**Toy camera quadcopter, styled as a helicopter**

**Who and why**
- For beginners and teenagers who want a helicopter's looks with a quadcopter's easy flying, and live video.
- We supply large toy chains. They reopen the price every year and charge us for returns, so parts that break must be cheap to replace.

**Business**
- 100,000 a year.
- A cheap product: cost comes first, after safety.
- We are a toy maker with moulding, printing and assembly lines. Local suppliers cover electronics, stamping, turned and headed parts, die casting, foam and packaging.

**Looks**
- Cabin, tail and skids read as a helicopter. House colours: red over black.

**Size and mass**
- At most 370 x 210 x 85 mm with the rotors turning.
- At most 120 g ready to fly.

**Flight**
- Supply: one 3.7 V lithium cell, with 12 W drawn in hover.
- Six minutes of hover on a charge, and it still climbs at half charge.
- Takes off from hard floors and from carpet with 10 mm pile.
- 720p live video, looking forward and down.
- A status light that the pilot sees from behind.

**Knocks and safety**
- Indoor use. Survives a wall at 1 m/s from any side, and landings at 1 m/s.
- A blocked rotor loses power within half a second.
- Toy standards EN 71-1 and EN 62115.

**Battery and service**
- The user swaps the battery by hand, without tools.
- Recharges within 90 minutes from any USB supply.
- Rotors are replaced with one small screwdriver.

**Must work with**
- Our present 2.4 GHz handset.
- Our present charging lead: micro-USB B plug with a moulding 10.6 mm wide.

**Design reasoning**

**Lift and knocks set the scale**

1. **Design mass.** I plan for 88 g, but the pieces add up to an estimated 101 g, so I size the lift for 101 g, or about 25 g a rotor. A wall at 1 m/s then brings ½ × 0.101 × 1² = 50 mJ.

**Four rotors on a helicopter's body**

2. **Two arms with two rotors each.** The usual cross of four arms needs two discs behind each other. In 210 mm they can be at most 105 mm across, less with guards. Four free 100 mm discs sweep 31,400 mm². Two overlapping pairs of 120 mm sweep 31,800 mm², so lift doesn't decide. The cross loses because its arms reach out past the cabin and tail, and because it needs four arms to mould and join.

3. **One propeller above each arm and one below.** The axes are 39 mm apart, which leaves room for both motors between the shafts. Two 120 mm propellers on the same level would collide. Spread until they clear, they'd need over 240 mm of length. The price is a 59 % overlap: I estimate that the rear rotor, in the front one's wash, gives 76 % of a free one's thrust.

**Turning a large propeller with a small motor**

4. **One gear stage, 54 : 10.** A front rotor hovers at about 4,900 rpm and 3.1 mN m. The 8 x 16 mm coreless motor gives 0.7 mN m per ampere above 0.11 A. Driving directly it would take 3.1 / 0.7 + 0.11 = 4.5 A and turn 4.5² × 0.45 = 9 W into heat. Through 5.4 : 1 at 88 % it takes 1.0 A. The rotor gets 4.6 mN m at the motor's rated 1.5 A and 6.2 mN m at the board's 2 A limit.

5. **One drive unit, used four times.** A PA6 carrier holds the motor and two bronze bushes at the gears' 9.6 mm centres. The rear units are the front ones upside down. Lift therefore pulls the front shafts out and pushes the rear ones in, so there is a thrust washer at each end, with 0.3 mm of float. The 1.46 mm shaft is hardened stainless steel. A PA6 pinion runs on an acetal wheel.

6. **A propeller that is driven from either end.** Its 13 mm hub has a hexagon socket in each end and a 1.5 mm web between them. One moulding for each sense of rotation then serves above and below. The hexagon carries the torque and the screw only retains.

**Arms, body and colour**

7. **A carbon tube through the body.** A pod's full thrust of 0.9 N, 72.5 mm outside the root screws, bends the root by 65 N mm. A 4 x 3 mm tube (section modulus 4.3 mm³) sees 15 MPa from that. It runs 108 mm from arm to arm, so the thin belly needn't carry the bending.

8. **The colour line is the parting line.** Upper shells are red ABS and lower shells black, so the base colours need no paint. Walls are mostly 0.9 mm. The seam climbs toward the tail. The camera looks out of a chin, 35° below the horizon. The status lamp faces aft from a hump on the back of the tail ring's rear bar. In the tail's end it would be hidden by that bar from dead level behind, and show only from about 6° above. The ring's tips reach 0.6 mm past the lens, so that a flat wall meets them first. One lead runs to the lamp through each side of the ring.

**Floor, walls and fingers**

9. **Skids.** Their height follows from the lower propellers, whose hubs stay 17 mm above the floor. The PP rails are 83 mm long and 56 mm apart. Each skid snaps into the belly, and a key lets it in one way only.

10. **Sprung guards.** Each arm end has an upper and a lower PP guard, tied by posts. I estimate 1 N/mm for the pair, so 50 mJ gives √(2 × 0.05 × 1000) = 10 N. Rims right round the discs would catch bumps from ahead too, but add mass to a drone with little lift to spare. So far I guard the outer ends only, which leaves the blades free to cut a finger or hurt an eye ahead and behind. Before release each guard must run on as a rim round its disc, open beside the body so that the lower one passes the skids, and survive a wall at 1 m/s from any side, though the mass costs hover time and climb. The rim's section, its spring from each side and its mass have still to be worked out.

11. **Cut-off.** A 20 milliohm shunt for each motor lets the processor hold it to 2 A and cut power after 0.3 s at that limit.

**Battery**

12. **A closed pack that slides out.** In hover the cell sags to about 3.3 V, so 12 W takes 3.6 A, and six minutes needs 0.36 Ah. I take a 380 mAh pouch, 20 x 36 x 7 mm, with 0.8 mm over it to swell. A fixed cell would save the case and a connector, but the user couldn't swap it. Two pinch arms release the pack. The charger sits inside, and 11 mm stays free between the buttresses for the 10.6 mm plug.

**Wiring**

13. Two 0.8 mm leads run from each motor through slots in its own shell, and leave by a notch that is open to the seam. The plugs can therefore be fitted beforehand. Both motors of an arm turn the same way at their shaft ends, because one unit is inverted, so each arm has one motor type and one pair of lead colours.

**Making**

- Injection moulding suits all the plastic pieces at 100,000 sets a year: ABS for shells, button and battery case, PP for propellers, guards and skids, PA6 for carriers and pinions, acetal for wheels and drivers. Walls need draft, and the cores must draw straight.
- The same guards fit left and right, but only until they get their rims, as each disc lies to one side of its guard's middle. Arms, skids, propellers and guards with rims need mirrored moulds.
- Shafts are cold headed, knurled, hardened and ground. Their diameters step down from the head, so the wheel passes over the journal.
- The flight board is four-layer FR4. The foam round its barometer is die-cut.
- Bought: motors, bushes, washers, tube, cell, charger, camera, WiFi module, connectors, lamp, switch and 42 tapping screws.

**Assembly**

1. Press the pinions onto the motors, then bushes and motors into the carriers, and screw each carrier into its arm shell.
2. Press each wheel onto its shaft, pass the shaft through the bushes and press on the driver.
3. Latch and screw the arms shut, then push both onto the tube.
4. Fit skids, battery plug, camera, WiFi module and lamp to the lower body, and lay the lamp's leads inside the tail ring's two pegs.
5. Lower the arms onto four bosses and screw them down. Add the board, its plugs and the button.
6. Close the body with four screws from below.
7. Fit guards, propellers and, last, the battery.

For service, each propeller comes off with one screw, and then each pair of guards with three.

**Check against the brief**

The model doesn't have the changes called for before release yet: it still has guards at the outer ends only, other parts at their present mass, and the 380 mAh cell with its shallower case and belly.

- Size: met without the rims, 335 x 191 x 76 mm with the rotors turning. They have 19 mm of length free.
- Mass: met by estimate without the rims, 101 g against 120 g, though 13 g over my own plan. That leaves 19 g for the rims and any larger cell, but hover power allows none of it.
- Supply and hover power: one 3.7 V cell, met. About 11 W for the motors, 1 W for video and 0.2 W for the board and lamp make 12.2 W even without the rims: narrowly missed by estimate, to be tested. The rims widen the miss, as each gram adds about 1.5 × 11 / 101 = 0.16 W. Before release other parts must lose as much mass as the rims and any larger cell add, and over 1 g more.
- Six minutes: 12.2 W takes 3.7 A, and 0.38 / 3.7 × 60 = 6.2 minutes with the cell run right down. No reserve, and the rims will cost some of this, so the cell has to be sized again with them. This pack has no room for a larger one, which needs a deeper case and belly; to be tested.
- Climb at half charge: an estimated 128 g of thrust at 3.7 V, 1.27 times the weight without the rims. To be tested.
- Carpet: met, 7 mm is left under the lower hubs in 10 mm pile.
- Wall at 1 m/s: missed as a whole. Square on from the side, the guards take an estimated 60 mJ. One corner alone bears only about 4 N, and from ahead the blades strike 12 mm before the nose. The rims in point 10 are meant to cure both.
- Landings at 1 m/s: to be tested.
- Blocked rotor: 0.3 s by design from about a third of full drive up, to be tested. Missed below that: a stalled motor takes 6 A at full drive but under 2 A below a third of it, so it never reaches the limit. The processor needs a jam limit that falls with the drive.
- Video: met by the chosen parts, a 720p camera tilted 35° down and a 720p transmitter. Handset band and pairing: to be tested.
- Rear light: met, as nothing stands behind the lens. A knock from behind: to be tested.
- Battery swap, charging plug and rotor change: met, with two arms to pinch, 11 mm for the 10.6 mm moulding and one screw a propeller. Charging draws 0.4 A, within a USB 2.0 port's 0.5 A, and takes about 70 minutes at 0.38 A, and longer with a larger cell, to be tested.
- Looks and colours: met.
- Fingers and eyes: missed ahead and behind, where the blades run open without the rims.
- EN 71-1 and EN 62115: to be tested.
- Cost: not costed. The drone has to be priced, and so do the spares for what breaks: propellers, guards and skids.

One more weak spot: at full thrust on a fresh cell the rear motors take about 1.7 A, above their rated 1.5 A, so full throttle is for short climbs only. Nothing enforces that yet: the processor must bring them back to 1.5 A after a time still to be worked out from the motors' heating.

design.py (build123d, millimetres) builds the pieces and their assembly, and ends with product, the parts list, where each made piece names the folder of its shop programs. Its other words: bodies: what moves as one, the first standing still; joins: how the copies of a body hold; joints: a tree, each at 0 in the pose drawn; holds_by: the pair that keeps a setting, or hand, or load; stops: copies that meet at the end of a range; couples: gears, screws, belts and cables; cables: drawn only; order: each copy with the way it comes from, and how far; show: about six seconds of the product at work; yearly: how many are made in a year; spec: the ratings, loads, sizes and flows of such a product; drives: what moves each axis; tools: tool points with their payload; balances: it walks, flies, swims or balances. Part 1 of 3:

FILE: design.py
"""Helicopter-styled toy camera quadcopter: two arms, each with a twin pod that drives one propeller above it and one below."""
import functools
import math
from bisect import bisect

from build123d import *


# ---- Layout. Shells are drawn with z = 0 on the seam between the red and the black halves; the nose points to -y.
SEAM = 46.5  # seam above the floor
ROTOR_X, ROTOR_Y = 86, 19.5
WALL = 0.9
RIB = 0.9
DRAFT, CORE_DRAFT = 1, 0.7  # degrees: on walls, and on bosses and core pins
PLAY = 0.2  # between mouldings, a side
CRUSH = 0.2  # interference of the ribs that grip a round part, on its diameter

# ---- Tapping screws: (diameter, length, head diameter, head height)
ROOT_SCREW = (1.7, 6, 3.2, 1.4)
SMALL_SCREW = (1.4, 5, 2.7, 1.15)
ROOT_PILOT, ROOT_CLEAR, ROOT_BOSS = 1.3, 1.9, 3.4
SMALL_PILOT, SMALL_CLEAR, SMALL_BOSS, SMALL_WELL = 1.1, 1.6, 3.2, 3.4
GUARD_SCREW_L, SHORT_SCREW_L = 10, 4  # the short ones hold thin ears and boards
PILOT_DEPTH, ROOF_PILOT_DEPTH = 4.8, 5.8
SEAT, LUG_SEAT, EAR_T = 1.2, 1.6, 0.8  # under a screw's head: in a shell, in a pod's lug, on a bought module

# ---- Fuselage
SEAM_ROWS = [(20, 0), (28, 0.8), (35, 3.2), (42, 6.4), (50, 9.2), (60, 10.9), (70, 11.3)]  # y, z: the seam climbs to the tail
BEAM_ROWS = [(-70, 12.9), (-60, 14.4), (-48, 16), (-32, 17.7), (-17, 18.7), (0, 18.7), (14, 17.9), (26, 15.9), (37, 13.4), (48, 11), (60, 9), (72, 7.6), (85, 5.6)]  # y, half width on the seam
UPPER_ROWS = [  # y, then half width and height of the waist crease, the shoulder crease and the roof's edge, then the crown's height
    (-70, 12.5, 0.8, 11.4, 1.2, 9.8, 1.4, 1.6),
    (-60, 13.6, 4.2, 12.4, 6.6, 10.4, 7.7, 9),
    (-48, 14.9, 6, 12.7, 12.8, 10.8, 14.2, 15.3),
    (-37, 16.1, 6.7, 12.8, 16.8, 11, 18.3, 19.4),
    (-26, 16.8, 7, 12.7, 19.5, 10.9, 21.2, 22.2),
    (-15, 17.1, 7.2, 13.4, 18.2, 9.3, 23.4, 24.1),
    (-2, 17.1, 8, 13.7, 17.6, 8.4, 25.1, 25.8),
    (12, 16.6, 9.3, 12.3, 19.8, 7.7, 25.2, 25.9),
    (26, 14.6, 12.3, 10.4, 19.8, 6.6, 22.8, 23.6),
    (37, 12.2, 15.6, 8.6, 19.2, 5.4, 20.8, 21.6),
    (48, 10, 17.4, 7, 19.5, 3.9, 20.4, 20.8),
    (60, 8.1, 17.7, 5.9, 19.5, 3.4, 20.2, 20.5),
    (72, 6.8, 17.2, 5.1, 18.5, 3, 19, 19.2),
    (85, 5.1, 15.2, 3.9, 15.9, 2.4, 16.2, 16.3),
]
LOWER_ROWS = [  # y, half width and height of the chine and of the belly's edge
    (-70, 12.5, -2.9, 10.2, -3.7),
    (-60, 13.8, -4.4, 10, -7.9),
    (-50, 15, -5, 10.2, -12.6),
    (-39, 16.2, -5.6, 11.4, -16.2),
    (-27, 17.1, -5.9, 12.8, -16.4),
    (-15, 17.6, -6, 12.9, -16.4),
    (0, 17.6, -6, 12.9, -16.4),
    (19, 16.3, -6, 12.9, -16.4),
    (27, 14.9, -4.6, 12.2, -11),
    (37, 12.8, 0, 9.6, -3),
    (48, 10.6, 4.2, 7.6, 2.4),
    (60, 8.7, 7, 6, 5.6),
    (72, 7.4, 8.9, 5.2, 8),
    (85, 5.4, 9.8, 3.8, 9),
]
STATION = 5  # between the hull's sections
NOSE, NOSE_HALF, NOSE_RAKE = -67.6, 11.8, 16  # front face: y on the seam, half width, degrees
TAIL_END = 83
BELLY = LOWER_ROWS[6][4]
FLOOR = BELLY + 1.1  # the battery slides on it
SCOOP_ROWS = [(-11.5, 8.5, 5.9, 28.5), (4, 8, 5.5, 28.5), (17, 7.2, 5, 27.5), (24, 6.6, 4.6, 24.6)]  # y, half width at its foot and top, height
SCOOP_FOOT, SCOOP_RAKE = 23.2, 30
INTAKE = [(4.4, -8.2), (6.6, -11.6)]  # half outline of the recess in the scoop's face
TONGUE = [(8, -9), (8.3, -17), (4.7, -33.7)]  # raised roof panel
ROOF_RAMP = [(5.8, -8), (5.6, -13.8), (3.4, -20.5)]  # sunk into that panel, ahead of the intake
TAIL_FAIRING = [(3.1, 48.5), (6, 43.5), (10.6, 37.5), (9, 48), (7, 62), (4.6, 76), (3.2, 82)]
NOSE_PANEL = [(3.8, -57.3), (9.3, -65.6)]  # sunk panel
RELIEF = 0.45
NOSE_DIMPLE = (13.7, -52, 6.1, 2.8)  # half-round recess on each cheek: x of its back, y, z of its floor, radius
CHIN_PANEL, TAIL_SLOT = (7, -1.4), (57.3, 1.8, 3.3)  # sunk panel: half width, top; slot: y, width, depth under the seam
HORN = [  # cheek ridge beside the windscreen: height, outline
    (0, [(10.4, -67.5), (12.3, -67.2), (13.9, -64.8), (15, -53), (10, -53)]),
    (4, [(10.6, -66.4), (12, -66.2), (13.4, -64.3), (14.3, -53), (10.2, -53)]),
    (12, [(11, -63), (11.5, -62.8), (12.1, -62), (12.3, -53), (11.2, -53)]),
]
HORN_TOP = [(-65, 7.3), (-54.3, 11.5), (-53.2, 10)]  # y, z
DOOR_LINE = [(-26, 21), (-33, 7), (-31.8, -1)]  # y, z
FLANK_LINE = [(-14, 7.6), (-1.6, 15.2), (10.7, 19.4)]  # y, z: a ledge that runs up into the shoulder crease
DOOR_GROOVE, FLANK_LEDGE = (0.5, 0.12), 0.15
RING_Z, RING_ABOVE, RING_BELOW, RING_LIP = SEAM_ROWS[-1][1], 3.2, 1, 2.8  # the lip hangs round the opening
RING_OUTSIDE = [(6.5, 68), (16.5, 84.6), (13.9, 101), (5, 111.3), (3, 107.9)]  # its tips reach past the lamp's lens
RING_LEDGE = ([(6, 69), (7.4, 68.2), (16.3, 83), (15.2, 83.6)], 1.5)  # step on its front edges: outline, height
RING_OPENING = [(4.4, 79), (10.2, 86), (8.6, 99.4), (3.7, 102)]
SHOULDER = [  # the blister round each arm's root: height, outline
    (0, [(16, -20.5), (23.7, -13.6), (23.7, -11), (20, 13.4), (16, 15)]),
    (1, [(16, -20.4), (23.6, -13.6), (23.6, -11), (19.9, 13.4), (16, 14.9)]),
    (4.6, [(15.5, -18.5), (21.8, -13.4), (21.8, -11), (19.6, 13.3), (15.5, 14.8)]),
    (7.3, [(15, -15), (19.4, -13.2), (19.4, -11), (18.8, 13.2), (15, 14.4)]),
]
SILL = (-7.4, [(15.5, -20), (23.3, -13.4), (23.3, -11), (19.8, 13.2), (15.5, 14.6)])
CHIN = [(-8, [(7.4, -56.5), (7.4, -35)]), (BELLY + 0.3, [(5.6, -50), (5.6, -35)])]  # bulge round the camera: height, half outline
BODY_SCREWS = [(0, -61.5, 0), (0, -36, 12.5), (0, 44, 14), (0, 75, RING_Z)]  # x, y, height of the joint, close under the roof
LOCATORS = [-27, 23.5]  # y of the ribs that line the halves up
BELLY_VENT, BELLY_VENTS = (20, 10), [-17, -4.5, 8]  # width and length, y; they cool the battery's case
LAMP_D, LAMP_FLANGE, LAMP_L, LAMP_LEGS = 3, (3.8, 1), 5.2, (2.5, 2, 0.5)  # 3 mm LED; legs: pitch, length as cut, thickness
LAMP_HOUSE = (3, 102.2, 107.7, 4.9)  # hump on the ring's rear bar: half width, y of its front and back, height
LAMP_Y, LAMP_Z = LAMP_HOUSE[2] - WALL - LAMP_FLANGE[1] - 0.3, RING_Z + LAMP_FLANGE[0] / 2 + 0.05  # it lies on the lower ring and faces aft, toward the pilot

# ---- Arms and pods
ARM_ROOT, ARM_TAPER, ARM_TIP = 15.8, 20, 79.2  # x
ARM_ROOT_HALF, ARM_TIP_HALF, ARM_NECK = 12, 5.6, 0.35  # the neck is a step at the arm's tip
ARM_ABOVE, ARM_BELOW = (4, 6, 2.2), (5, 6, 1.3)  # height of the side, full height, width of the bevel
ARM_EAR = (13.5, 4.9, 1)  # x, y of the root screws; thickness of each half's ear
EAR_END, EAR_HALF, EAR_PILOT = 10.3, 7, 1.3  # the lower ears have pilots that slip over the hull's bosses
ARM_SCREW_X = 70
SPAR_D, SPAR_BORE, SPAR_L, SPAR_NIP = 4, 3, 108, 0.1  # the tube on the seam that carries the arms' bending through the body
SADDLE_X = 52
LEAD_CLIPS, LEAD_Z = [(32, -6.4), (SADDLE_X, -4.6), (64, -4.2), (76, -3.4)], (1.4, 2.3)  # x, y of the slots that hold a half's own two leads; their heights
LEAD_EXIT = (-8.5, 2, 3)  # y, width and depth of the notch in the root wall, open to the seam
POD_R, POD_SHOULDER, POD_TOP, POD_TOP_R, POD_DRAFT = 10.5, 10.1, 12.3, 8.4, 0.9
BRIDGE_HALF, BRIDGE_TOP = 5.9, 10.5
COLLAR_D, COLLAR_BORE, COLLAR_TOP = 6.8, 4.8, 14.5
CAP_D, CAP_Y, CAP_TOP, CAP_SLOTS = 10.4, -9.2, 13.6, 6
POD_SLOTS, POD_SLOT = 9, 1.7
POD_VENTS, POD_VENT = 4, [(2, 0), (6.5, -2.7), (6.5, 2.7)]
LATCH_HALF, LATCH_WINDOW, LATCH_TOP, LATCH_BAR, LATCH_END, LATCH_T = 4.2, 2.6, 7, -3, -5.4, 1
LATCH_ROUND, CATCH = 1.4, 0.45
LATCH_FREE = 4  # the legs stand free of the cup up to this height: 1.1 % of strain over the catch
LUG = (8.1, 9.2, 3.9)  # pod screw lugs: x and y from the pod's middle, height
MOUNT_X, MOUNT_Y, MOUNT_H, MOUNT_END, PEG = 8.4, 4, 4, 11.1, 2  # the guards' pegs, with their clamping screw between them

# ---- Guards, about the middle of the twin pod
# The tied pair is a spring of 1 N/mm against a wall: it takes 11 N and 60 mJ, a bump at 1.1 m/s. One corner alone takes 4 N. Beyond that the jam cut-off stops the rotors.
GUARD_Z, GUARD_DEPTH, GUARD_RIB, GUARD_DRAFT = MOUNT_H, 3.2, 1.3, 0.6
GUARD_KNEE, GUARD_BEND, GUARD_TOP, GUARD_RIM, GUARD_CORNER = 55, 23.4, 28, 1.3, 2.6
GUARD_FAN, GUARD_FOCUS = 30, -3  # the ribs fan out from a point just inboard of the pod's middle
GUARD_ROOT, GUARD_FORK, GUARD_BRACE, BRACE_T = 6.2, 14.4, 38.6, 1.4
GUARD_POSTS, GUARD_JOINT = [13, GUARD_BRACE], -1.5  # x of the pinned posts on the middle rib; where the two guards' posts meet
GUARD_POST, GUARD_GUSSET = 3.1, 2.8
GUARD_PIN = (1.5, 2.5)  # diameter, length

# ---- Skids: side outline and windows as (y, height above the floor)
SKID_T, SKID_WEB, SKID_FLANGE, SKID_SOLID = 2.6, 1.3, 1.1, 18.8  # the leg is solid from that height up
SKID_FOOT_X, SKID_KNEE, SKID_ROOT_X, SKID_ROOT_Z = 28, (27.3, 9), 16.6, 32
SKID_FRONT = [(-20, 8.8), (-11, 10.6), (-5.5, 14.4), (-2.3, 20), (-1.6, 26), (-2.4, SKID_ROOT_Z)]
SKID_REAR = [(8.4, SKID_ROOT_Z), (9.9, 22.5), (12, 15.8), (15.5, 11), (22, 8.7)]
SKID_RAIL = [(36.8, 7.8), (42, 2.4), (39.8, 0)]  # its rear half
RAIL_WINDOWS = [[(32.6, 1.4), (39.4, 1.4), (35.2, 6.1), (28.8, 6.6)], [(20.4, 1.4), (28, 1.4), (24, 6.9), (16, 7.3)]]
RAIL_SLOT = [(12.3, 1.4), (14, 3.7), (12.3, 6)]
LEG_WINDOWS = [[(3.7, 29.5), (1.4, 20), (6.8, 20)], [(-7, 10), (0.2, 10), (2.6, 18.3), (0.6, 18.3)], [(2.7, 10), (9.6, 10), (6.8, 18.3), (4.8, 18.3)]]
SKID_SHOULDER, SOCKET_DEPTH = 0.8, 6  # the shoulders beside the tab take a landing
SOCKET_Y = (SKID_FRONT[-1][0] + SKID_SHOULDER, SKID_REAR[0][0] - SKID_SHOULDER)
FINGER, FINGER_GAP, BARB = 1.2, 0.9, 0.6
SKID_KEY = (4, 1, 0.9)  # y, width and depth of a rib in the socket, off the tab's middle: a skid goes in one way only

# ---- Propellers
HUB_D, HUB_BOSS_D, HUB_H, HUB_BOSS_H, HUB_BASE = 5.8, 6.8, 13, 2.3, 16.3  # HUB_BASE: from the seam
HUB_WEB, HEX = 1.5, 3.6
PROP_R, BLADE_T, BLADE_EDGE, CAMBER = 60, 0.82, 0.78, 0.05
BLADE_ROWS = [  # radius, then offset and height (from the hub's top) of the leading and of the trailing edge
    (0, 4.3, -2.3, -4.3, -2.3), (4, 5.2, -1.6, -4.3, -3), (10, 5.3, -1.4, -7.6, -5.7), (20, 5.2, -1.5, -14, -9.2),
    (30, 4.9, -1.6, -12.4, -8), (45, 4.3, -1.8, -9.1, -6), (62, 3.6, -2.1, -5.4, -4.1),
]
TIP = [(52.5, 4.7), (58, 3.6), (PROP_R, 1), (58.6, -3.4), (55, -6.9), (51.5, -8.7)]  # outline of the rounded tip

# ---- Rotor drive, about the rotor's axis, z toward the propeller
MODULE, PINION_TEETH, WHEEL_TEETH, SHIFT, BACKLASH = 0.3, 10, 54, 0.4, 0.08
DEDENDUM = 1.4  # modules: with the backlash, the mesh bears 0.1 either way on its centres
CENTRES = MODULE * (PINION_TEETH + WHEEL_TEETH) / 2
MOTOR_D, MOTOR_L, MOTOR_SHAFT, MOTOR_E, MOTOR_NOSE, MOTOR_FACE = 8, 16, 1, 5, 3, -5.5  # 816 coreless motor
PINION_Z, PINION_W = -9.1, 2.7
WHEEL_Z, WHEEL_W, WHEEL_WEB, WHEEL_HUB = -8.6, 1.8, 0.8, (3.8, -9.5, -6)  # hub: diameter, from, to
WHEEL_HOLE, WHEEL_HOLE_R, WHEEL_HOLES = 3.3, 5, 6  # a driver reaches the carrier's screws through them
SHAFT_D, SHAFT_SEAT, SHAFT_TIP, SHAFT_HEAD, SHAFT_END = 1.5, 1.6, 1.44, (2.6, 0.6), 15.6
RUNNING, GRIP = 0.04, 0.1  # play in the bushes; interference of the knurls
BUSH_D, BUSH_L, BUSH_FLANGE = 3, 2.3, (3.8, 0.3)
BUSH_SEAT = BUSH_L - BUSH_FLANGE[1] + 0.2
WASHER = (1.7, 3.4, 0.2)
TOWER_D, TOWER_Z = 4.8, (-5.4, 9.9)
DECK_Z, DECK_T, CARRIER_EAR_X, SLEEVE = 2, 1, 5.4, 0.7
DRIVER_D, DRIVER_Z = 4.2, 10.6

# ---- Battery, boards and camera
CELL, CELL_Y = (20, 36, 7), -4.1  # 702035 pouch with its protection board
PACK_HALF, PACK_FRONT, PACK_WAIST, PACK_END, PACK_TOP = 11.4, -27.6, 15.6, 28, -5.5  # behind its waist the case narrows between the latch arms
PACK_HEEL, PACK_NOSE = (21, 4.2), 1.5  # y where the floor starts to rise, and by how much; the lead-in on its nose
BAY_MOUTH, BAY_HALF, BAY_ROOF, BAY_WALL = 17, PACK_HALF + PLAY, PACK_TOP + PLAY, 1.05  # y of the floor's edge
BAY_CATCH, BAY_CHEEK, BAY_POCKET = 29.2, (32, -10.3), 5  # the barbs catch ahead of two cheeks: y of their front; y of their rear, z of their foot; the barbs' room
PLUG = (8, 4.6, 4.4)  # body of the battery connector's halves
PLUG_Y, PLUG_POLES = PACK_FRONT - 0.7, (-1.2, 2)  # where they meet; the blades stand off centre as a key
PLUG_EAR = (6.2, PLUG_Y - 2, -9)
CASE, LID = 0.9, 1.05  # walls of the battery's case
PACK_RIM, TONGUE_T = PACK_TOP - LID, 1.05
# Finger and thumb pinch the latch arms' pads by 1.7 mm, with 2.8 N each (0.9 % of strain), and draw the pack out by them. The case's buttresses stop the arms 0.3 past release.
PINCH_T, PINCH_GAP, PINCH_BARB = 1.5, 1.1, 1  # an arm's thickness, its room to the case, and its barb
PINCH_PAD = (33.8, 39, 1.6)  # from, to, and how far it stands out
PACK_TAIL = PACK_HALF - PINCH_T - PINCH_GAP
BUTTRESS = (33.2, 0.7, 1.6, -11.2)  # y of its tip, how far that lies inside the case's side, its width there, and z of its foot on the heel
USB_GRIP = 10.6  # width of a micro-USB B plug's moulding
CHARGER, USB = (14, 11, 0.8), (7.5, 5.3, 2.5)  # module with a micro-USB B socket
CHARGER_Y, CHARGER_Z, CHARGE_LAMP = PACK_END - CASE - PLAY - CHARGER[1] / 2, PACK_RIM - USB[2] - CHARGER[2], (5, 19)
PLUG_BLADE = (0.6, 2.4)
BOARD, BOARD_Z, BOARD_HOLE = (30.4, 43, 0.8), 3.2, (13.4, 18.3)
MOTOR_SOCKET = (10.6, 9.8)  # JST PH, 2.0 mm pitch
VIDEO_SOCKET = (0, -18)  # JST SH, 1.0 mm pitch
PH, PH_MATED = (5.9, 4.5, 6, 1.5), 8  # length, width, height, floor
PH_PITCH, PH_HOLE, PH_OFFSET = 2, 0.75, 0.55  # the pins stand off the shroud's middle
SH, SH_MATED = (6, 2.9, 4.25, 1.2), 6.3
LAMP_SOCKET, SH_TWIN = (-8.3, -18.3), (4, *SH[1:])
SUPPLY_SOCKET, SUPPLY, SUPPLY_MATED = (8, -18.3), (5.8, 3.6, 4.5, 1), 6.5
SUPPLY_PITCH, SUPPLY_PIN, SUPPLY_HOLE = 2.5, 1, 1.2
LEAD, SUPPLY_LEAD, LAMP_LEAD = 0.8, 1.8, 0.6
FOAM, FOAM_ROUND, FOAM_COLLAR, FOAM_COVER, FOAM_WINDOW = 5.4, 0.8, 1.5, 2, 3.4  # keeps draughts off the barometer
BOARD_NOTCH, BOARD_WAIST, BAROMETER = (11.6, 6.4), (13.8, 10.6), (-8.3, 15.9)  # the notch clears the root screws, the waist the motors' leads
BUTTON_Y, BUTTON_D, BUTTON_TOP, BUTTON_STROKE = 16, 6.4, 28.7, 0.25
BUTTON_SLEEVE, BUTTON_PLAY = 24, 0.25  # the sleeve's lower end, and the play a side in it
BUTTON_FLANGE = BUTTON_SLEEVE - 0.6  # more than the tolerances of shells, board and switch together, so that the roof never holds it down
SWITCH_W, SWITCH_BODY, SWITCH_H, SWITCH_KNOB = 6, 3.5, 7, 3.5
WIFI, WIFI_Y, WIFI_Z, WIFI_HOLE = (23, 16, 0.8), -47, 1, (9.6, 4.4)
LENS, LENS_TILT, LENS_D, LENS_GLASS, CAMERA_L = (-55, -12.2), 35, 6.6, 4, 8.2  # y, z of the glass; degrees below the horizon
CAMERA_EAR = (7.4, -48.5, -7)  # x, y of its screws, height of its seat


def slope(degrees):
    return math.tan(math.radians(degrees))


def read(rows, at):
    """The row at any place, on curves that pass through the given rows and never overshoot them."""
    at = min(max(at, rows[0][0]), rows[-1][0])
    rates = [[(v - u) / (b[0] - a[0]) for u, v in zip(a, b)] for a, b in zip(rows, rows[1:])]
    ways = [rates[0], *([2 * p * q / (p + q) if p * q > 0 else 0 for p, q in zip(a, b)] for a, b in zip(rates, rates[1:])), rates[-1]]
    k = min(bisect([row[0] for row in rows], at), len(rows) - 1) - 1
    step = rows[k + 1][0] - rows[k][0]
    t = (at - rows[k][0]) / step
    return [(1 + 2 * t) * (1 - t) ** 2 * a + t * (1 - t) ** 2 * step * p + t * t * (3 - 2 * t) * b + t * t * (t - 1) * step * q
            for a, b, p, q in zip(rows[k], rows[k + 1], ways[k], ways[k + 1])][1:]


def both_sides(half):
    """A closed outline from its half at +x."""
    return [*half, *[(-x, y) for x, y in reversed(half)]]


def rectangle(x0, x1, y0, y1):
    return [(x0, y0), (x1, y0), (x1, y1), (x0, y1)]


def corners(x, y):
    return [(a * x, b * y) for a in (1, -1) for b in (-1, 1)]


def inset(outline, by):
    """The outline with every side moved inward."""
    sides = list(zip(outline, outline[1:] + outline[:1]))
    turn = math.copysign(1, sum(a[0] * b[1] - b[0] * a[1] for a, b in sides))
    normals = [Vector(a[1] - b[1], b[0] - a[0]).normalized() * turn for a, b in sides]
    moves = [(m + n) * (by / (1 + m.dot(n))) for m, n in zip(normals[-1:] + normals, normals)]
    return [(x + move.X, y + move.Y) for (x, y), move in zip(outline, moves)]


def tiers(*levels):
    """A faceted solid through (height, outline) levels."""
    return Solid.make_loft([Wire.make_polygon([(x, y, z) for x, y in outline]) for z, outline in levels], ruled=True)


def block(outline, z0, z1, draft=DRAFT):
    """A rib, pad or pocket with this outline at z0, which narrows by its draft toward z1."""
    return tiers((z0, outline), (z1, inset(outline, abs(z1 - z0) * slope(draft))))


def post(x, y, z0, z1, d, draft=CORE_DRAFT):
    """A boss, peg or hole, d across at z0, which narrows by its draft toward z1."""
    base, height = Plane((x, y, z0), z_dir=(0, 0, z1 - z0)), abs(z1 - z0)
    return Solid.make_cone(d / 2, d / 2 - height * slope(draft), height, base) if draft else Solid.make_cylinder(d / 2, height, base)


def pilot(x, y, z0, z1, d, draft=CORE_DRAFT):
    """A cored hole, d across at half its depth, with a lead-in at its mouth z0."""
    return post(x, y, z0, z1, d + abs(z1 - z0) * slope(draft), draft).fuse(post(x, y, z0, z0 + math.copysign(0.3, z1 - z0), d + 0.4, 40))


def across(outline, x0, x1):
    """A side outline (y, z), drawn out along x."""
    return Solid.extrude(Face(Wire.make_polygon([(x0, y, z) for y, z in outline])), (x1 - x0, 0, 0))


def along(outline, y0, y1):
    """A front outline (x, z), drawn out along y."""
    return Solid.extrude(Face(Wire.make_polygon([(x, y0, z) for x, z in outline])), (0, y1 - y0, 0))


def turned(outline, x=0, y=0):
    """An outline (radius, z), turned about an upright axis."""
    return Pos(x, y) * Solid.revolve(Face(Wire.make_polygon([(r, 0, z) for r, z in outline])), 360, Axis.Z)


def crush_ribs(d, foot, mouth, width=0.6):
    """Three straight ribs that grip a round part of diameter d in a wider seat; they taper off toward its mouth."""
    grip, lead = (d - CRUSH) / 2, math.copysign(min(1, abs(mouth - foot) / 4), mouth - foot)
    rib = turned([(grip, foot), (grip, mouth - lead), (d / 2 + 0.15, mouth), (d / 2 + 0.3, mouth), (d / 2 + 0.3, foot)]) & block(rectangle(-width / 2, width / 2, 0, d), foot, mouth, 0)
    return [Rot(Z=turn) * rib for turn in (0, 120, 240)]


def pair(shape):
    return [shape, shape.mirror(Plane.YZ)]


# ======================================================================== Fuselage
def seam_height(y):
    return read(SEAM_ROWS, y)[0]


def hull_corners(y, side):
    """Half a section of the upper (side 1) or lower (-1) hull, from just past the seam to the middle of roof or belly."""
    row = read(UPPER_ROWS if side > 0 else LOWER_ROWS, y)
    rim, corners = Vector(read(BEAM_ROWS, y)[0], seam_height(y)), [Vector(x, z) for x, z in zip(row[::2], row[1::2])]
    return [rim + (rim - corners[0]) * (2.5 / abs(rim.Y - corners[0].Y)), *corners, Vector(0, row[-1])]


def hull_section(y, side, depth):
    """The section at y, depth under the skin."""
    corners, before, after = (hull_corners(y + step, side) for step in (0, -1, 1))
    normals = [Vector(a.Y - b.Y, b.X - a.X).normalized() * side for a, b in zip(corners, corners[1:])]
    points = []
    for corner, a, b, m, n in zip(corners, before, after, [normals[0], *normals[:-1], Vector(0, -side)], [*normals, Vector(0, -side)]):
        rise = max(abs((b - a).dot(normal)) for normal in (m, n)) / 2
        point = corner + (m + n) * (depth * math.hypot(1, rise) / (1 + m.dot(n)))
        points.append(Vector(point.X, y, point.Y))
    *right, middle = points
    left = [Vector(-p.X, y, p.Z) for p in right]
    crown = Edge.make_three_point_arc(right[-1], middle, left[-1]) if side > 0 else Edge.make_line(right[-1], left[-1])
    chain = [*reversed(left), *right]
    return Wire([crown, *(Edge.make_line(a, b) for a, b in zip(chain, chain[1:]))])


@functools.cache
def hull(side, depth=0):
    """The creased hull, depth under its skin, with the raked nose and the tail's end."""
    smooth = Solid.make_loft([hull_section(y, side, depth) for y in range(BEAM_ROWS[0][0], BEAM_ROWS[-1][0] + 1, STATION)])
    plan = inset(both_sides([(NOSE_HALF, NOSE), (NOSE_HALF + 30, NOSE + 42), (NOSE_HALF + 30, 0)]), depth / math.cos(math.radians(NOSE_RAKE)))
    nose = block(inset(plan, -4 * slope(NOSE_RAKE)), -4 * side, 32 * side, NOSE_RAKE)
    end = TAIL_END - depth * 1.15
    tail = across([(-10, -side * 30), (end + (side * RING_Z + 30) * slope(5), -side * 30), (end + (side * RING_Z - 32) * slope(5), side * 32), (-10, side * 32)], -25, 25)
    return (smooth & nose.fuse(tail)).solid()


@functools.cache
def under_seam():
    """All that lies below the seam."""
    with BuildPart() as below:
        with BuildSketch(Plane.YZ):
            with BuildLine():
                Spline(*SEAM_ROWS, tangents=[(1, 0), (1, 0)])
                Polyline(SEAM_ROWS[-1], (150, RING_Z), (150, -60), (-110, -60), (-110, 0), SEAM_ROWS[0])
            make_face()
        extrude(amount=70, both=True)
    return below.part


def scoop(depth=0):
    """The air scoop on the roof."""
    sections = []
    for y, foot, top, z in SCOOP_ROWS:
        lean = (foot - top) / (SCOOP_ROWS[0][3] - SCOOP_FOOT)
        outline = inset(both_sides([(top + lean * (z - 19), 19), (top, z - depth * 0.15)]), depth * 1.1)
        sections.append(Wire.make_polygon([(x, y, z) for x, z in outline]))
    front, rear = SCOOP_ROWS[0][0] + depth * 1.9, SCOOP_ROWS[-1][0] - 0.2 - depth * 1.1
    rake = slope(SCOOP_RAKE)
    return (Solid.make_loft(sections) & across([(front + 0.2, 21.5 - depth), (front + 0.2, SCOOP_FOOT), (front + 0.2 + 8 * rake, SCOOP_FOOT + 8), (rear - 1, SCOOP_FOOT + 8), (rear, 21.5 - depth)], -12, 12)).solid()


def roof_panel(half, low):
    """A panel that stands proud of the roof."""
    return block(both_sides(half), low, 30, 2) & hull(1, -RELIEF)


def tail_ring(height):
    """Half of the tail's ring: its outside leans in and its opening is bevelled."""
    return block(both_sides(RING_OUTSIDE), RING_Z, RING_Z + height, 10) - block(both_sides(RING_OPENING), RING_Z, RING_Z + height, -18)


def ring_lip():
    """The lower shell's wall round the ring's opening."""
    opening = both_sides(RING_OPENING)
    lip = block(inset(opening, -WALL - 0.2), RING_Z, RING_Z - RING_LIP) - block(inset(opening, -0.1), RING_Z, RING_Z - RING_LIP, -DRAFT)
    return lip & block(rectangle(-20, 20, RING_OPENING[0][1], 120), 0, RING_Z, 0)


def lamp_house(depth=0):
    """The hump that holds the lamp, depth under its skin"""
    half, front, back, height = LAMP_HOUSE
    return block(inset(rectangle(-half, half, front, back), depth), RING_Z, RING_Z + height - depth)


def lamp_notch():
    """The lamp's hole in the back of its hump, open to the seam"""
    half, y = LAMP_D / 2 + 0.05, LAMP_Y + LAMP_FLANGE[1] - 0.2
    hole = Solid.make_cylinder(half, 2, Plane((0, y, LAMP_Z), z_dir=(0, 1, 0)))
    return hole.fuse(block(rectangle(-half, half, y, y + 2), LAMP_Z, RING_Z - 0.5, 0))


def ring_groove(depth=WALL):
    """The hollow under the upper ring."""
    top = RING_Z + RING_ABOVE - depth
    return block(inset(both_sides(RING_OUTSIDE), depth + 0.05), RING_Z, top, 10) - block(inset(both_sides(RING_OPENING), -depth - 0.1), RING_Z, top, -18)


def arm_opening(height):
    """The notch that each arm passes."""
    half = ARM_ROOT_HALF + PLAY
    return across([(-half, -math.copysign(1, height)), (half, -math.copysign(1, height)), (half - abs(height) * slope(DRAFT), height), (abs(height) * slope(DRAFT) - half, height)], 12, SHOULDER[0][1][1][0] + 0.4)


def shoulder_core(height):
    """Cores out the thick corner of the shoulder"""
    y = -ARM_ROOT_HALF - PLAY - WALL - 0.1
    return tiers((-math.copysign(0.5, height), [(15, y), (22, y), (15, -19.4)]), (height, [(15, y - 0.1), (20.2, y - 0.1), (15, -17.8)]))


def locator(y):
    """A rib on the lower shell that reaches up inside the upper one."""
    inside, z = read(BEAM_ROWS, y + RIB)[0] - WALL, seam_height(y)
    inside = min(inside, read(BEAM_ROWS, y - RIB)[0] - WALL) - 0.1
    front = [(inside - 2.4, z - 12), (inside + 0.5, z - 12), (inside + 0.5, z - 0.3), (inside - PLAY, z - 0.3), (inside - 0.7, z + 1.6), (inside - 1.9, z + 1.6)]
    return along(front, y - 2, y + 2) & block(rectangle(0, 30, y - 0.6, y + 0.6), z + 2, z - 13, -CORE_DRAFT)


def make_upper_fuselage():
    with BuildPart() as shell:
        add(hull(1))
        add([roof_panel(TONGUE, 17) - block(both_sides(ROOF_RAMP), 20, 30, -DRAFT), roof_panel(TAIL_FAIRING, 15), scoop()])
        add(pair(tiers(*HORN) & across([(-70, -1), (-70, HORN_TOP[0][1] - 2), *HORN_TOP, (HORN_TOP[-1][0], -1)], 5, 20)))
        add(pair(tiers(*SHOULDER)))
        add([tail_ring(RING_ABOVE), lamp_house(), *pair(block(RING_LEDGE[0], RING_Z - 0.5, RING_Z + RING_LEDGE[1], 3))])
        add(under_seam(), mode=Mode.SUBTRACT)
        add(upper_room(), mode=Mode.SUBTRACT)
        add([*upper_recesses(), lamp_notch()], mode=Mode.SUBTRACT)
        add(pair(arm_opening(ARM_ABOVE[1] + PLAY)) + pair(shoulder_core(3.6)), mode=Mode.SUBTRACT)
        # Screw bosses
        add([post(x, y, z, 26, SMALL_BOSS - 0.1, -CORE_DRAFT) & hull(1, WALL / 4) for x, y, z in BODY_SCREWS])
        add([pilot(x, y, z, z + ROOF_PILOT_DEPTH, SMALL_PILOT) for x, y, z in BODY_SCREWS], mode=Mode.SUBTRACT)
        # Sleeve that guides the power button and keeps it captive
        add(post(0, BUTTON_Y, BUTTON_SLEEVE, BUTTON_TOP, BUTTON_D + 2 * (BUTTON_PLAY + WALL), -2) & scoop(WALL / 2))
        add(button_hole(), mode=Mode.SUBTRACT)
    return shell.part


def button_hole():
    return post(0, BUTTON_Y, BUTTON_SLEEVE, BUTTON_TOP + 1, BUTTON_D + 2 * BUTTON_PLAY, -CORE_DRAFT)


def upper_room(depth=WALL):
    """The inside of the upper shell; the skin stays a full wall thick under the sunk panel."""
    pad = block(inset(both_sides(NOSE_PANEL), -1.4), -1, 12, -DRAFT) - hull(1, depth * 1.1 + RELIEF)
    return [hull(1, depth) - pad - pair(nose_dimple(depth)), scoop(depth), ring_groove(depth), lamp_house(depth), *panel_cores(depth)]


def panel_cores(depth):
    """The wall follows the raised panels, so that they don't sink"""
    tongue, fairing = (block(inset(both_sides(half), depth), 10, 30, 2) & hull(1, depth - RELIEF + 0.15) for half in (TONGUE, TAIL_FAIRING))
    return [tongue - block(inset(both_sides(ROOF_RAMP), -depth), 9, 30, -DRAFT), fairing]


def nose_dimple(grown=0):
    back, y, z, radius = NOSE_DIMPLE
    return post(back + radius, y, z - grown, z + 6, 2 * (radius + grown), DRAFT if grown else -DRAFT)


def upper_recesses():
    """The nose's sunk panel and dimples, the scoop's intake, and the lines of doors and flanks."""
    panel = block(both_sides(NOSE_PANEL), 2, 12, -DRAFT) - hull(1, RELIEF)
    front = SCOOP_ROWS[0][0] + 0.8
    intake = block(both_sides(INTAKE), 25.4, 31, -DRAFT) & across([(front - 3, SCOOP_FOOT), (front, SCOOP_FOOT), (front + 8 * slope(SCOOP_RAKE), SCOOP_FOOT + 8), (front - 3, SCOOP_FOOT + 8)], -9, 9)
    width, deep = DOOR_GROOVE
    line = across([*DOOR_LINE, *[(y + width, z) for y, z in reversed(DOOR_LINE)]], 11.4, 22) - hull(1, deep)
    return [panel, intake, *pair(line), *pair(flank_ledge()), *pair(nose_dimple())]


def flank_ledge():
    """It runs out upward, along the pull."""
    (first, _), (last, _), sections = FLANK_LINE[0], FLANK_LINE[-1], []
    for y in (first + (last - first) * k / 8 for k in range(9)):
        (z,), (waist, low, shoulder, high, *_) = read(FLANK_LINE, y), read(UPPER_ROWS, y)
        x = waist + (shoulder - waist) * (z - low) / (high - low) - FLANK_LEDGE
        sections.append(Wire.make_polygon([(x, y, z), (x + 1, y, z), (x - 2 * slope(DRAFT), y, z + 2)]))
    return Solid.make_loft(sections)


def chin(depth=0):
    """The bulge that the camera looks out of."""
    (top, wide), (bottom, narrow) = CHIN
    return tiers((top, inset(both_sides(wide), depth * 1.2)), (bottom + depth * 1.2, inset(both_sides(narrow), depth * 0.85)))


def chin_panel(grown=0):
    """The sunk panel under the nose."""
    half, top = CHIN_PANEL
    return block(rectangle(-half - grown, half + grown, NOSE - 1, NOSE + 2.4 + grown), top + grown, top - 5, -DRAFT) - hull(-1, RELIEF + grown)


def tail_slot():
    y, width, depth = TAIL_SLOT
    half = read(BEAM_ROWS, y)[0]
    return block(rectangle(half - 1.6, half + 1, y - width / 2, y + width / 2), seam_height(y) - depth, seam_height(y) + 1, -DRAFT)


def skid_socket():
    """The slot that a skid's tab stands in, with the key on its inner side."""
    half, (y, width, depth), foot = SKID_T / 2 + 0.1, SKID_KEY, SKID_ROOT_Z - SEAM
    key = block(rectangle(SKID_ROOT_X - half - 1, SKID_ROOT_X - half + depth, y - width / 2, y + width / 2), foot + SOCKET_DEPTH, foot + 0.5, CORE_DRAFT)
    return block(rectangle(SKID_ROOT_X - half, SKID_ROOT_X + half, SOCKET_Y[0] - 0.1, SOCKET_Y[1] + 0.1), foot + SOCKET_DEPTH, foot - 1, -CORE_DRAFT) - key


def socket_outline(margin):
    return rectangle(SKID_ROOT_X - SKID_T / 2 - margin, SKID_ROOT_X + SKID_T / 2 + margin, SOCKET_Y[0] - margin - 1, SOCKET_Y[1] + margin + 1)


def socket_well():
    """The room over each socket, where the barbs open."""
    return block(socket_outline(0.15), SKID_ROOT_Z - SEAM + SOCKET_DEPTH, -2, -DRAFT)


def bay_mouth(grown=0):
    """The pocket that the battery enters by, or its walls and roof, grown round it. It widens for the barbs, and flares at the cheeks' rear"""
    wide, pocket, rear = BAY_HALF + PINCH_BARB + 0.1 + grown, BAY_CATCH - BAY_POCKET - grown, BAY_CHEEK[0]
    half = [(BAY_HALF + grown, BAY_MOUTH + grown / 3), (BAY_HALF + grown, pocket), (wide, pocket), (wide, BAY_CATCH + grown)]
    half += [(wide, rear + 4)] if grown else [(BAY_HALF, BAY_CATCH), (BAY_HALF, rear - 1.6), (BAY_HALF + 0.7, rear), (BAY_HALF + 0.7, rear + 4)]
    return block(both_sides(half), BAY_ROOF + grown, BELLY - 1, -0.6)


def bay_cheek():
    """It guides the battery in, and its front face holds a barb, which a wall covers"""
    (rear, foot), wide = BAY_CHEEK, BAY_HALF + PINCH_BARB
    wall = block(rectangle(wide, wide + WALL + 0.45, BAY_CATCH - BAY_POCKET - WALL, BAY_CATCH + 0.5), BAY_ROOF + 1.7, foot, CORE_DRAFT)
    return block(rectangle(BAY_HALF - 0.2, wide + 0.7, BAY_CATCH - 0.2, rear), BAY_ROOF + 2.3, foot, CORE_DRAFT).fuse(wall)


def bay_window():
    """Leaves two rails of the roof, where the battery's lid closes the mouth"""
    return block(rectangle(WALL - PACK_TAIL, PACK_TAIL - WALL, BAY_MOUTH - 1, PACK_END - 2), BAY_ROOF - 0.5, BAY_ROOF + 2, -DRAFT)


def lower_openings():
    """Battery mouth with the lead-in on the floor's edge, camera window and vents: all straight along the pull."""
    lead_in = across([(BAY_MOUTH - 1, FLOOR), (BAY_MOUTH + 0.4, FLOOR - 0.6), (BAY_MOUTH + 0.4, FLOOR + 0.5), (BAY_MOUTH - 1, FLOOR + 0.5)], -PACK_HALF - 0.1, PACK_HALF + 0.1)
    under_barb = block(rectangle(BAY_HALF, BAY_HALF + 5, BAY_CATCH - BAY_POCKET - 0.05, BAY_CATCH), BAY_CHEEK[1], BELLY, -0.6)
    window = block(rectangle(-LENS_D / 2 - 1.1, LENS_D / 2 + 1.1, LENS[0] - 3.2, LENS[0] + 5.4), -5, BELLY - 1, -DRAFT)
    width, length = BELLY_VENT
    vents = [block(rectangle(-width / 2, width / 2, y - length / 2, y + length / 2), FLOOR + 0.5, BELLY - 1, 0) for y in BELLY_VENTS]
    return [bay_mouth(), bay_window(), lead_in, *pair(under_barb), window, *vents]


def screw_wells():
    return [post(x, y, z - SEAT, BELLY - 1, SMALL_WELL, -CORE_DRAFT) for x, y, z in BODY_SCREWS]


def lower_posts():
    """Inner bosses: (x, y, top, diameter, pilot)."""
    modules = [(WIFI_HOLE[0], WIFI_Y + WIFI_HOLE[1], WIFI_Z), CAMERA_EAR, PLUG_EAR]
    small = [*[(x, y, BOARD_Z) for x, y in corners(*BOARD_HOLE)], *[(side * x, y, z) for x, y, z in modules for side in (1, -1)]]
    return [*[(x, y, -ARM_EAR[2], ROOT_BOSS, ROOT_PILOT) for x, y in corners(*ARM_EAR[:2])], *[(*place, SMALL_BOSS - 0.2, SMALL_PILOT) for place in small]]


def make_lower_fuselage():
    with BuildPart() as shell:
        add([hull(-1), chin()])
        add(pair(tiers(SHOULDER[0], SILL)))
        add([tail_ring(-RING_BELOW), ring_lip()])
        add(under_seam(), mode=Mode.INTERSECT)
        add([(hull(-1, WALL) - chin_panel(WALL)).split(Plane.XY.offset(FLOOR)), chin(WALL), chin_panel(), *pair(tail_slot())], mode=Mode.SUBTRACT)
        # Sockets for the skids
        add(pair(block(socket_outline(0.4 + WALL), SKID_ROOT_Z - SEAM, -ARM_BELOW[1] - 0.3, -DRAFT)))
        add(pair(arm_opening(-ARM_BELOW[1] - PLAY)) + pair(shoulder_core(-4.6)), mode=Mode.SUBTRACT)
        # Screw wells, bosses and locating ribs
        inner = [post(x, y, z, BELLY, SMALL_WELL + 2 * WALL, -CORE_DRAFT) for x, y, z in BODY_SCREWS]
        inner += [post(x, y, z, BELLY, d, -CORE_DRAFT) for x, y, z, d, _ in lower_posts()]
        inner += [rib for y in LOCATORS for rib in pair(locator(y))]
        inner += [bay_mouth(BAY_WALL)]
        add([feature & lower_reach() for feature in inner] + pair(bay_cheek()))
        add([pilot(x, y, z, z - PILOT_DEPTH, d) for x, y, z, _, d in lower_posts()], mode=Mode.SUBTRACT)
        add([post(x, y, z, z - SEAT, SMALL_CLEAR, 0) for x, y, z in BODY_SCREWS], mode=Mode.SUBTRACT)
        add(screw_wells() + lower_openings() + pair(socket_well()) + pair(skid_socket()), mode=Mode.SUBTRACT)
        # Pegs that enter the upper ring's groove
        add([post(x, RING_OUTSIDE[1][1] + 1.4, RING_Z, RING_Z + 1.4, 1.6, 3) for x in (-14.1, 14.1)])  # the lamp's leads pass inside them
        # A rib backs the lamp's flange, and its legs lie on it, so that it can't turn; a pad under the lens keeps it from sliding out
        add([block(rectangle(-1.7, 1.7, LAMP_Y - RIB - 0.1, LAMP_Y - 0.1), RING_Z - 0.3, LAMP_Z - LAMP_LEGS[2] / 2),
             block(rectangle(-1.3, 1.3, LAMP_Y + LAMP_FLANGE[1] + 0.1, RING_OUTSIDE[-1][1] - 0.1), RING_Z - 0.3, LAMP_Z - LAMP_D / 2 - 0.05)])
    return shell.part


@functools.cache
def lower_reach():
    """Where the lower shell's inner features may stand: they end in the middle of its wall."""
    over_seam = [block(both_sides([(16, -22), (16, 22)]), 1, 8, 0), *(post(x, y, seam_height(y), z, 2 * SMALL_WELL, 0) for x, y, z in BODY_SCREWS if z > seam_height(y) + 1)]
    return hull(-1, WALL / 2).fuse(*over_seam)


def make_power_button():
    """A hollow stem that stands on the switch's knob; its flange keeps it under the roof."""
    seat, socket = BOARD_Z + BOARD[2] + SWITCH_H, SWITCH_KNOB / 2 + 0.1
    with BuildPart() as button:
        with BuildSketch(Plane.XZ):
            with BuildLine():
                Polyline((BUTTON_D / 2 - 0.1, BUTTON_TOP - 0.5), (BUTTON_D / 2, BUTTON_FLANGE), (BUTTON_D / 2 + 0.9, BUTTON_FLANGE), (BUTTON_D / 2 + 0.9, BUTTON_FLANGE - 1),
                         (socket + 1.05, BUTTON_FLANGE - 1), (socket + 0.9, seat - 2), (socket + 0.03, seat - 2), (socket, seat),
                         (socket - 0.55, seat), (socket - 0.7, BUTTON_TOP - 1.4), (0, BUTTON_TOP - 1.4), (0, BUTTON_TOP))
                TangentArc((0, BUTTON_TOP), (BUTTON_D / 2 - 0.1, BUTTON_TOP - 0.5), tangent=(1, 0))
            make_face()
        revolve(axis=Axis.Z)
    return button.part


# ======================================================================== Arms with their twin pods
# Each half is drawn for the arm at +x with its outside up; the lower half is turned over about x when it is placed.
def arm_half_width(x):
    return ARM_ROOT_HALF + (ARM_TIP_HALF - ARM_ROOT_HALF) * max(x - ARM_TAPER, 0) / (ARM_TIP - ARM_TAPER)


def arm_section(x, sizes, depth):
    side, top, bevel = sizes
    half = arm_half_width(x)
    outline = inset(both_sides([(half + 3 * slope(2), -3), (half - side * slope(2), side), (half - bevel, top)]), depth)
    return Wire.make_polygon([(x, y, z) for y, z in outline])


def cup(y, radius, shoulder, top, top_radius, depth):
    """A round cup with a bevelled shoulder."""
    outline = [(radius + 3 * slope(POD_DRAFT), -3), (radius - shoulder * slope(POD_DRAFT), shoulder), (top_radius, top)]
    return turned([(0, depth - 3), *inset(both_sides(outline), depth)[:3], (0, top - depth)], ROTOR_X, y)


def arm_body(sizes, depth=0):
    """Arm, bridge, the two pods and the motor's cap, depth under the skin; it runs on below the seam."""
    with BuildPart() as body:
        add(Solid.make_loft([arm_section(x, sizes, depth) for x in (ARM_ROOT - 1, ARM_TAPER, ARM_TIP + 1)], ruled=True))
        add(block(rectangle(ARM_ROOT + depth, ARM_TIP - depth, -20, 20), -4, 10), mode=Mode.INTERSECT)
        add(Solid.make_loft([arm_section(x, sizes, depth + ARM_NECK) for x in (ARM_TIP - 2, ROTOR_X - 3)], ruled=True))
        bridge = inset(rectangle(ROTOR_X - BRIDGE_HALF, ROTOR_X + BRIDGE_HALF, -ROTOR_Y, ROTOR_Y), depth - 2 * slope(DRAFT))
        add(block(bridge, -2, BRIDGE_TOP - depth))
        add([cup(y, POD_R, POD_SHOULDER, POD_TOP, POD_TOP_R, depth) for y in (-ROTOR_Y, ROTOR_Y)])
        add(cup(CAP_Y, CAP_D / 2 + 0.2, CAP_TOP - 1, CAP_TOP, CAP_D / 2 - 1, depth))
    return body.part


def pod_vents():
    """Slots round the shoulders of pods and cap, and the holes over the gear wheel."""
    slot = block(rectangle(POD_TOP_R - 0.2, POD_R + 1, -POD_SLOT / 2, POD_SLOT / 2), POD_SHOULDER - 0.3, POD_TOP + 0.5, -DRAFT)
    turns = [360 * k / POD_SLOTS - 90 for k in range(POD_SLOTS)]
    vents = [Pos(ROTOR_X, -ROTOR_Y) * Rot(Z=turn) * slot for turn in turns if abs(turn - 90) > 30]  # the motor's cap covers two
    vents += [Pos(ROTOR_X, ROTOR_Y) * Rot(Z=turn) * slot for turn in turns[1:]]
    over_bridge = block(rectangle(POD_TOP_R - 0.2, POD_R + 0.1, -POD_SLOT / 2, POD_SLOT / 2), BRIDGE_TOP - WALL - 0.2, POD_TOP + 0.5, -DRAFT)  # the motor's shaft ends in this one
    vents += [Pos(ROTOR_X, ROTOR_Y) * Rot(Z=turns[0]) * over_bridge]
    cap_slot = block(rectangle(CAP_D / 2 - 1.7, CAP_D / 2 + 0.6, -0.6, 0.6), POD_TOP + 0.1, CAP_TOP + 0.5, -DRAFT)
    vents += [Pos(ROTOR_X, CAP_Y) * Rot(Z=360 * k / CAP_SLOTS) * cap_slot for k in range(CAP_SLOTS)]
    with BuildSketch(Plane.XY.offset(POD_TOP - WALL - 0.3)) as hole:
        Polygon(*POD_VENT, align=None)
        fillet(vertices(), 0.7)
    return vents + [Pos(ROTOR_X, ROTOR_Y) * Rot(Z=360 * (k + 0.5) / POD_VENTS) * Solid.extrude(hole.sketch.face(), (0, 0, 2)) for k in range(POD_VENTS)]


def pod_lugs():
    return [(ROTOR_X + LUG[0], y) for y in (-LUG[1], LUG[1])]


def guard_pegs():
    return [(ROTOR_X + MOUNT_X, y) for y in (-MOUNT_Y, MOUNT_Y)]


def mount_half():
    return MOUNT_Y + PEG / 2 + 1.1


def mount_core():
    """Cores out the guard's mount"""
    return block(rectangle(ROTOR_X, ROTOR_X + BRIDGE_HALF, WALL - mount_half(), mount_half() - WALL), 0, MOUNT_H - 1.2)


def lead_slot(x, y):
    """A slot that grips two leads, one above the other, with a lead-in from the seam"""
    half, mouth, floor = LEAD / 2, LEAD_Z[0] - LEAD / 2, LEAD_Z[1] + LEAD / 2 + 0.1
    return across([(y + a, z) for a, z in both_sides([(half + 0.3, -0.1), (half + 0.3, mouth - 0.6), (half, mouth), (half, floor)])], x - 1, x + 1)


def lead_exit():
    y, width, depth = LEAD_EXIT
    return block(rectangle(ARM_ROOT - 0.2, ARM_ROOT + WALL + 0.2, y - width / 2, y + width / 2), -0.5, depth)

def arm_half(sizes, lug):
    """What the upper and the lower half share."""
    inner_roof = POD_TOP - WALL / 2
    with BuildPart() as half:
        add(arm_body(sizes))
        add(turned([(0, POD_TOP - 0.5), (COLLAR_D / 2, POD_TOP - 0.5), (COLLAR_D / 2 - 0.05, COLLAR_TOP), (0, COLLAR_TOP)], ROTOR_X, -ROTOR_Y))
        # Screw lugs and the guard's mount outboard, flat ledges inboard
        for x, y in pod_lugs():
            add(post(x, y, 0, lug, SMALL_BOSS + 0.3, DRAFT))
            add(block(rectangle(ROTOR_X + 3, x, y - 1.2, y + 1.2), 0, lug - 0.2))
        add(block(rectangle(ROTOR_X + 3, ROTOR_X + MOUNT_END, -mount_half(), mount_half()), 0, MOUNT_H))
        add([block(rectangle(ROTOR_X - BRIDGE_HALF - 1.1, ROTOR_X - 3, way * 5, way * 14), 0, 1.2) for way in (-1, 1)])
        # Ears for the root screws, and the strap between them that holds the spar
        add([block(rectangle(EAR_END, ARM_ROOT + 0.5, -EAR_HALF, EAR_HALF), 0, ARM_EAR[2]), rod(EAR_END + 0.1, ARM_ROOT + 0.5, SPAR_D + 2 * WALL)])
        split(bisect_by=Plane.XY)
        add([arm_body(sizes, WALL), mount_core()], mode=Mode.SUBTRACT)
        add([post(ARM_EAR[0], y, 0, ARM_EAR[2], ROOT_CLEAR, 0) for y in (-ARM_EAR[1], ARM_EAR[1])], mode=Mode.SUBTRACT)
        add([pilot(x, y, MOUNT_H, 0, PEG + 0.05) for x, y in guard_pegs()], mode=Mode.SUBTRACT)
        # Cross rib with the saddle for the spar's end, a stop behind it, and the ribs that hold the leads
        ribs = [block(rectangle(SADDLE_X - RIB / 2, SADDLE_X + RIB / 2, -half, half), z, sizes[1], -DRAFT) for half, z in ((14, sizes[1] - 2.4), (SPAR_D / 2 + 1.1, 0))]
        ribs += [block(rectangle(SPAR_L / 2 + 0.3, SPAR_L / 2 + 0.3 + RIB, -1, 1), 0, sizes[1], -DRAFT)]
        ribs += [block(rectangle(x - RIB / 2, x + RIB / 2, -14, y + 1.6), 0.2, sizes[1], -DRAFT) for x, y in LEAD_CLIPS]
        add([rib & arm_body(sizes, WALL / 2) for rib in ribs])
        add([spar_seat(), lead_exit(), *(lead_slot(x, y) for x, y in LEAD_CLIPS)], mode=Mode.SUBTRACT)
        add(post(ROTOR_X, CENTRES - ROTOR_Y, MOTOR_FACE + MOTOR_L - 0.15, CAP_TOP - WALL / 2, 1.3, -2))  # keeps the motor in its sleeve
        # Seat for the carrier's tower and bosses for its ears
        add(post(ROTOR_X, -ROTOR_Y, TOWER_Z[1] - 1.5, inner_roof, TOWER_D + 2 * RIB + 0.1, -DRAFT))
        add(post(ROTOR_X, -ROTOR_Y, TOWER_Z[1] - 1.5, COLLAR_TOP, COLLAR_BORE + 0.1, CORE_DRAFT), mode=Mode.SUBTRACT)
        for x in (ROTOR_X - CARRIER_EAR_X, ROTOR_X + CARRIER_EAR_X):
            add(post(x, -ROTOR_Y, DECK_Z + DECK_T, inner_roof, SMALL_BOSS - 0.2, -CORE_DRAFT))
            add(pilot(x, -ROTOR_Y, DECK_Z + DECK_T, POD_TOP - WALL - 1, SMALL_PILOT), mode=Mode.SUBTRACT)
        add(pod_vents(), mode=Mode.SUBTRACT)
    return half.part


def rod(x0, x1, d, z=0):
    return Solid.make_cylinder(d / 2, x1 - x0, Plane((x0, 0, z), z_dir=(1, 0, 0)))


def spar_seat():
    """Half a bore, a little shallow, so that the halves nip the spar; it has a lead-in at the strap and at the saddle."""
    d, z = SPAR_D + 0.04, -SPAR_NIP / 2 - 0.02
    lead_ins = [Solid.make_cone(d / 2 + 0.4, d / 2 - 0.1, 0.5, Plane((x - 0.1, 0, z), z_dir=(1, 0, 0))) for x in (EAR_END, SADDLE_X - RIB / 2)]
    return rod(0, SPAR_L / 2, d, z).fuse(*lead_ins)


def mount_bore(depth):
    """Takes the upper guard's screw boss"""
    return post(ROTOR_X + MOUNT_X, 0, 0, depth, SMALL_BOSS + 2 * PLAY, CORE_DRAFT)


def at_pod_ends(shape):
    """A feature drawn on +y of a pod's axis, at the front and the rear end of the twin pod."""
    return [Pos(ROTOR_X, ROTOR_Y) * shape, Pos(ROTOR_X, -ROTOR_Y) * Rot(Z=180) * shape]


def latch_window():
    """The channel between the latch's legs, down to its bar."""
    return block(rectangle(-LATCH_WINDOW, LATCH_WINDOW, 6, POD_R + 3), LATCH_BAR, LATCH_TOP + 1, -DRAFT) - post(0, 0, -4, POD_SHOULDER, 2 * (POD_R + 4 * slope(POD_DRAFT)), POD_DRAFT)


def latch_reliefs():
    """Open the cup's wall behind the latch's legs"""
    return pair(block(rectangle(LATCH_WINDOW - 0.35, LATCH_HALF + 0.3, 7.5, POD_R + 0.5), -1, LATCH_FREE))


def latch_loop():
    inside, outside = POD_R + 0.1, POD_R + 0.1 + LATCH_T
    strap = turned([(inside + 0.35, LATCH_END), (inside, LATCH_END + 0.8), (inside - 0.1, LATCH_FREE), (POD_R - 0.5, LATCH_FREE), (POD_R - 0.5, LATCH_TOP), (POD_R - 0.15, LATCH_TOP), (outside - 0.1, LATCH_TOP - 2.5), (outside + 0.1, LATCH_END)])
    with BuildPart() as loop:
        with BuildSketch(Plane.XZ):
            with BuildLine():
                Polyline((-LATCH_HALF, LATCH_END), (LATCH_HALF, LATCH_END), (LATCH_HALF - 0.25, LATCH_TOP), (0.25 - LATCH_HALF, LATCH_TOP), close=True)
            make_face()
            fillet(vertices().group_by(Axis.Y)[0], LATCH_ROUND)
        extrude(amount=-POD_R - 3)
        add(strap, mode=Mode.INTERSECT)
        add(latch_window(), mode=Mode.SUBTRACT)
    return loop.part


@functools.cache
def upper_arm():
    with BuildPart() as arm:
        add(arm_half(ARM_ABOVE, LUG[2]))
        add([cut for relief in latch_reliefs() for cut in at_pod_ends(relief)] + [mount_bore(MOUNT_H)], mode=Mode.SUBTRACT)
        add(at_pod_ends(latch_loop()))
        add(post(ARM_SCREW_X, 0, 0, ARM_ABOVE[1] - WALL / 2, SMALL_BOSS - 0.1, -DRAFT))
        add(pilot(ARM_SCREW_X, 0, 0, ARM_ABOVE[1] - 1.3, SMALL_PILOT), mode=Mode.SUBTRACT)
        add(post(ARM_SCREW_X, 0, ARM_ABOVE[1], ARM_ABOVE[1] - 0.3, 1.2, 10), mode=Mode.SUBTRACT)
        add([pilot(x, y, 0, LUG[2], SMALL_PILOT) for x, y in pod_lugs()], mode=Mode.SUBTRACT)
    return arm.part


def pod_catch():
    """The wedge that the latch's bar snaps under."""
    top = -LATCH_BAR - PLAY
    wedge = turned([(POD_R - 0.5, 0.2), (POD_R - 0.05, 0.2), (POD_R + CATCH, top - 0.9), (POD_R + CATCH - 0.05, top), (POD_R - 0.5, top)])
    return wedge & block(rectangle(PLAY - LATCH_WINDOW, LATCH_WINDOW - PLAY, 6, POD_R + 3), 0, top + 1)


def arm_screw_wells():
    return [post(ARM_SCREW_X, 0, SEAT, ARM_BELOW[1] + 1, SMALL_WELL, -DRAFT)]
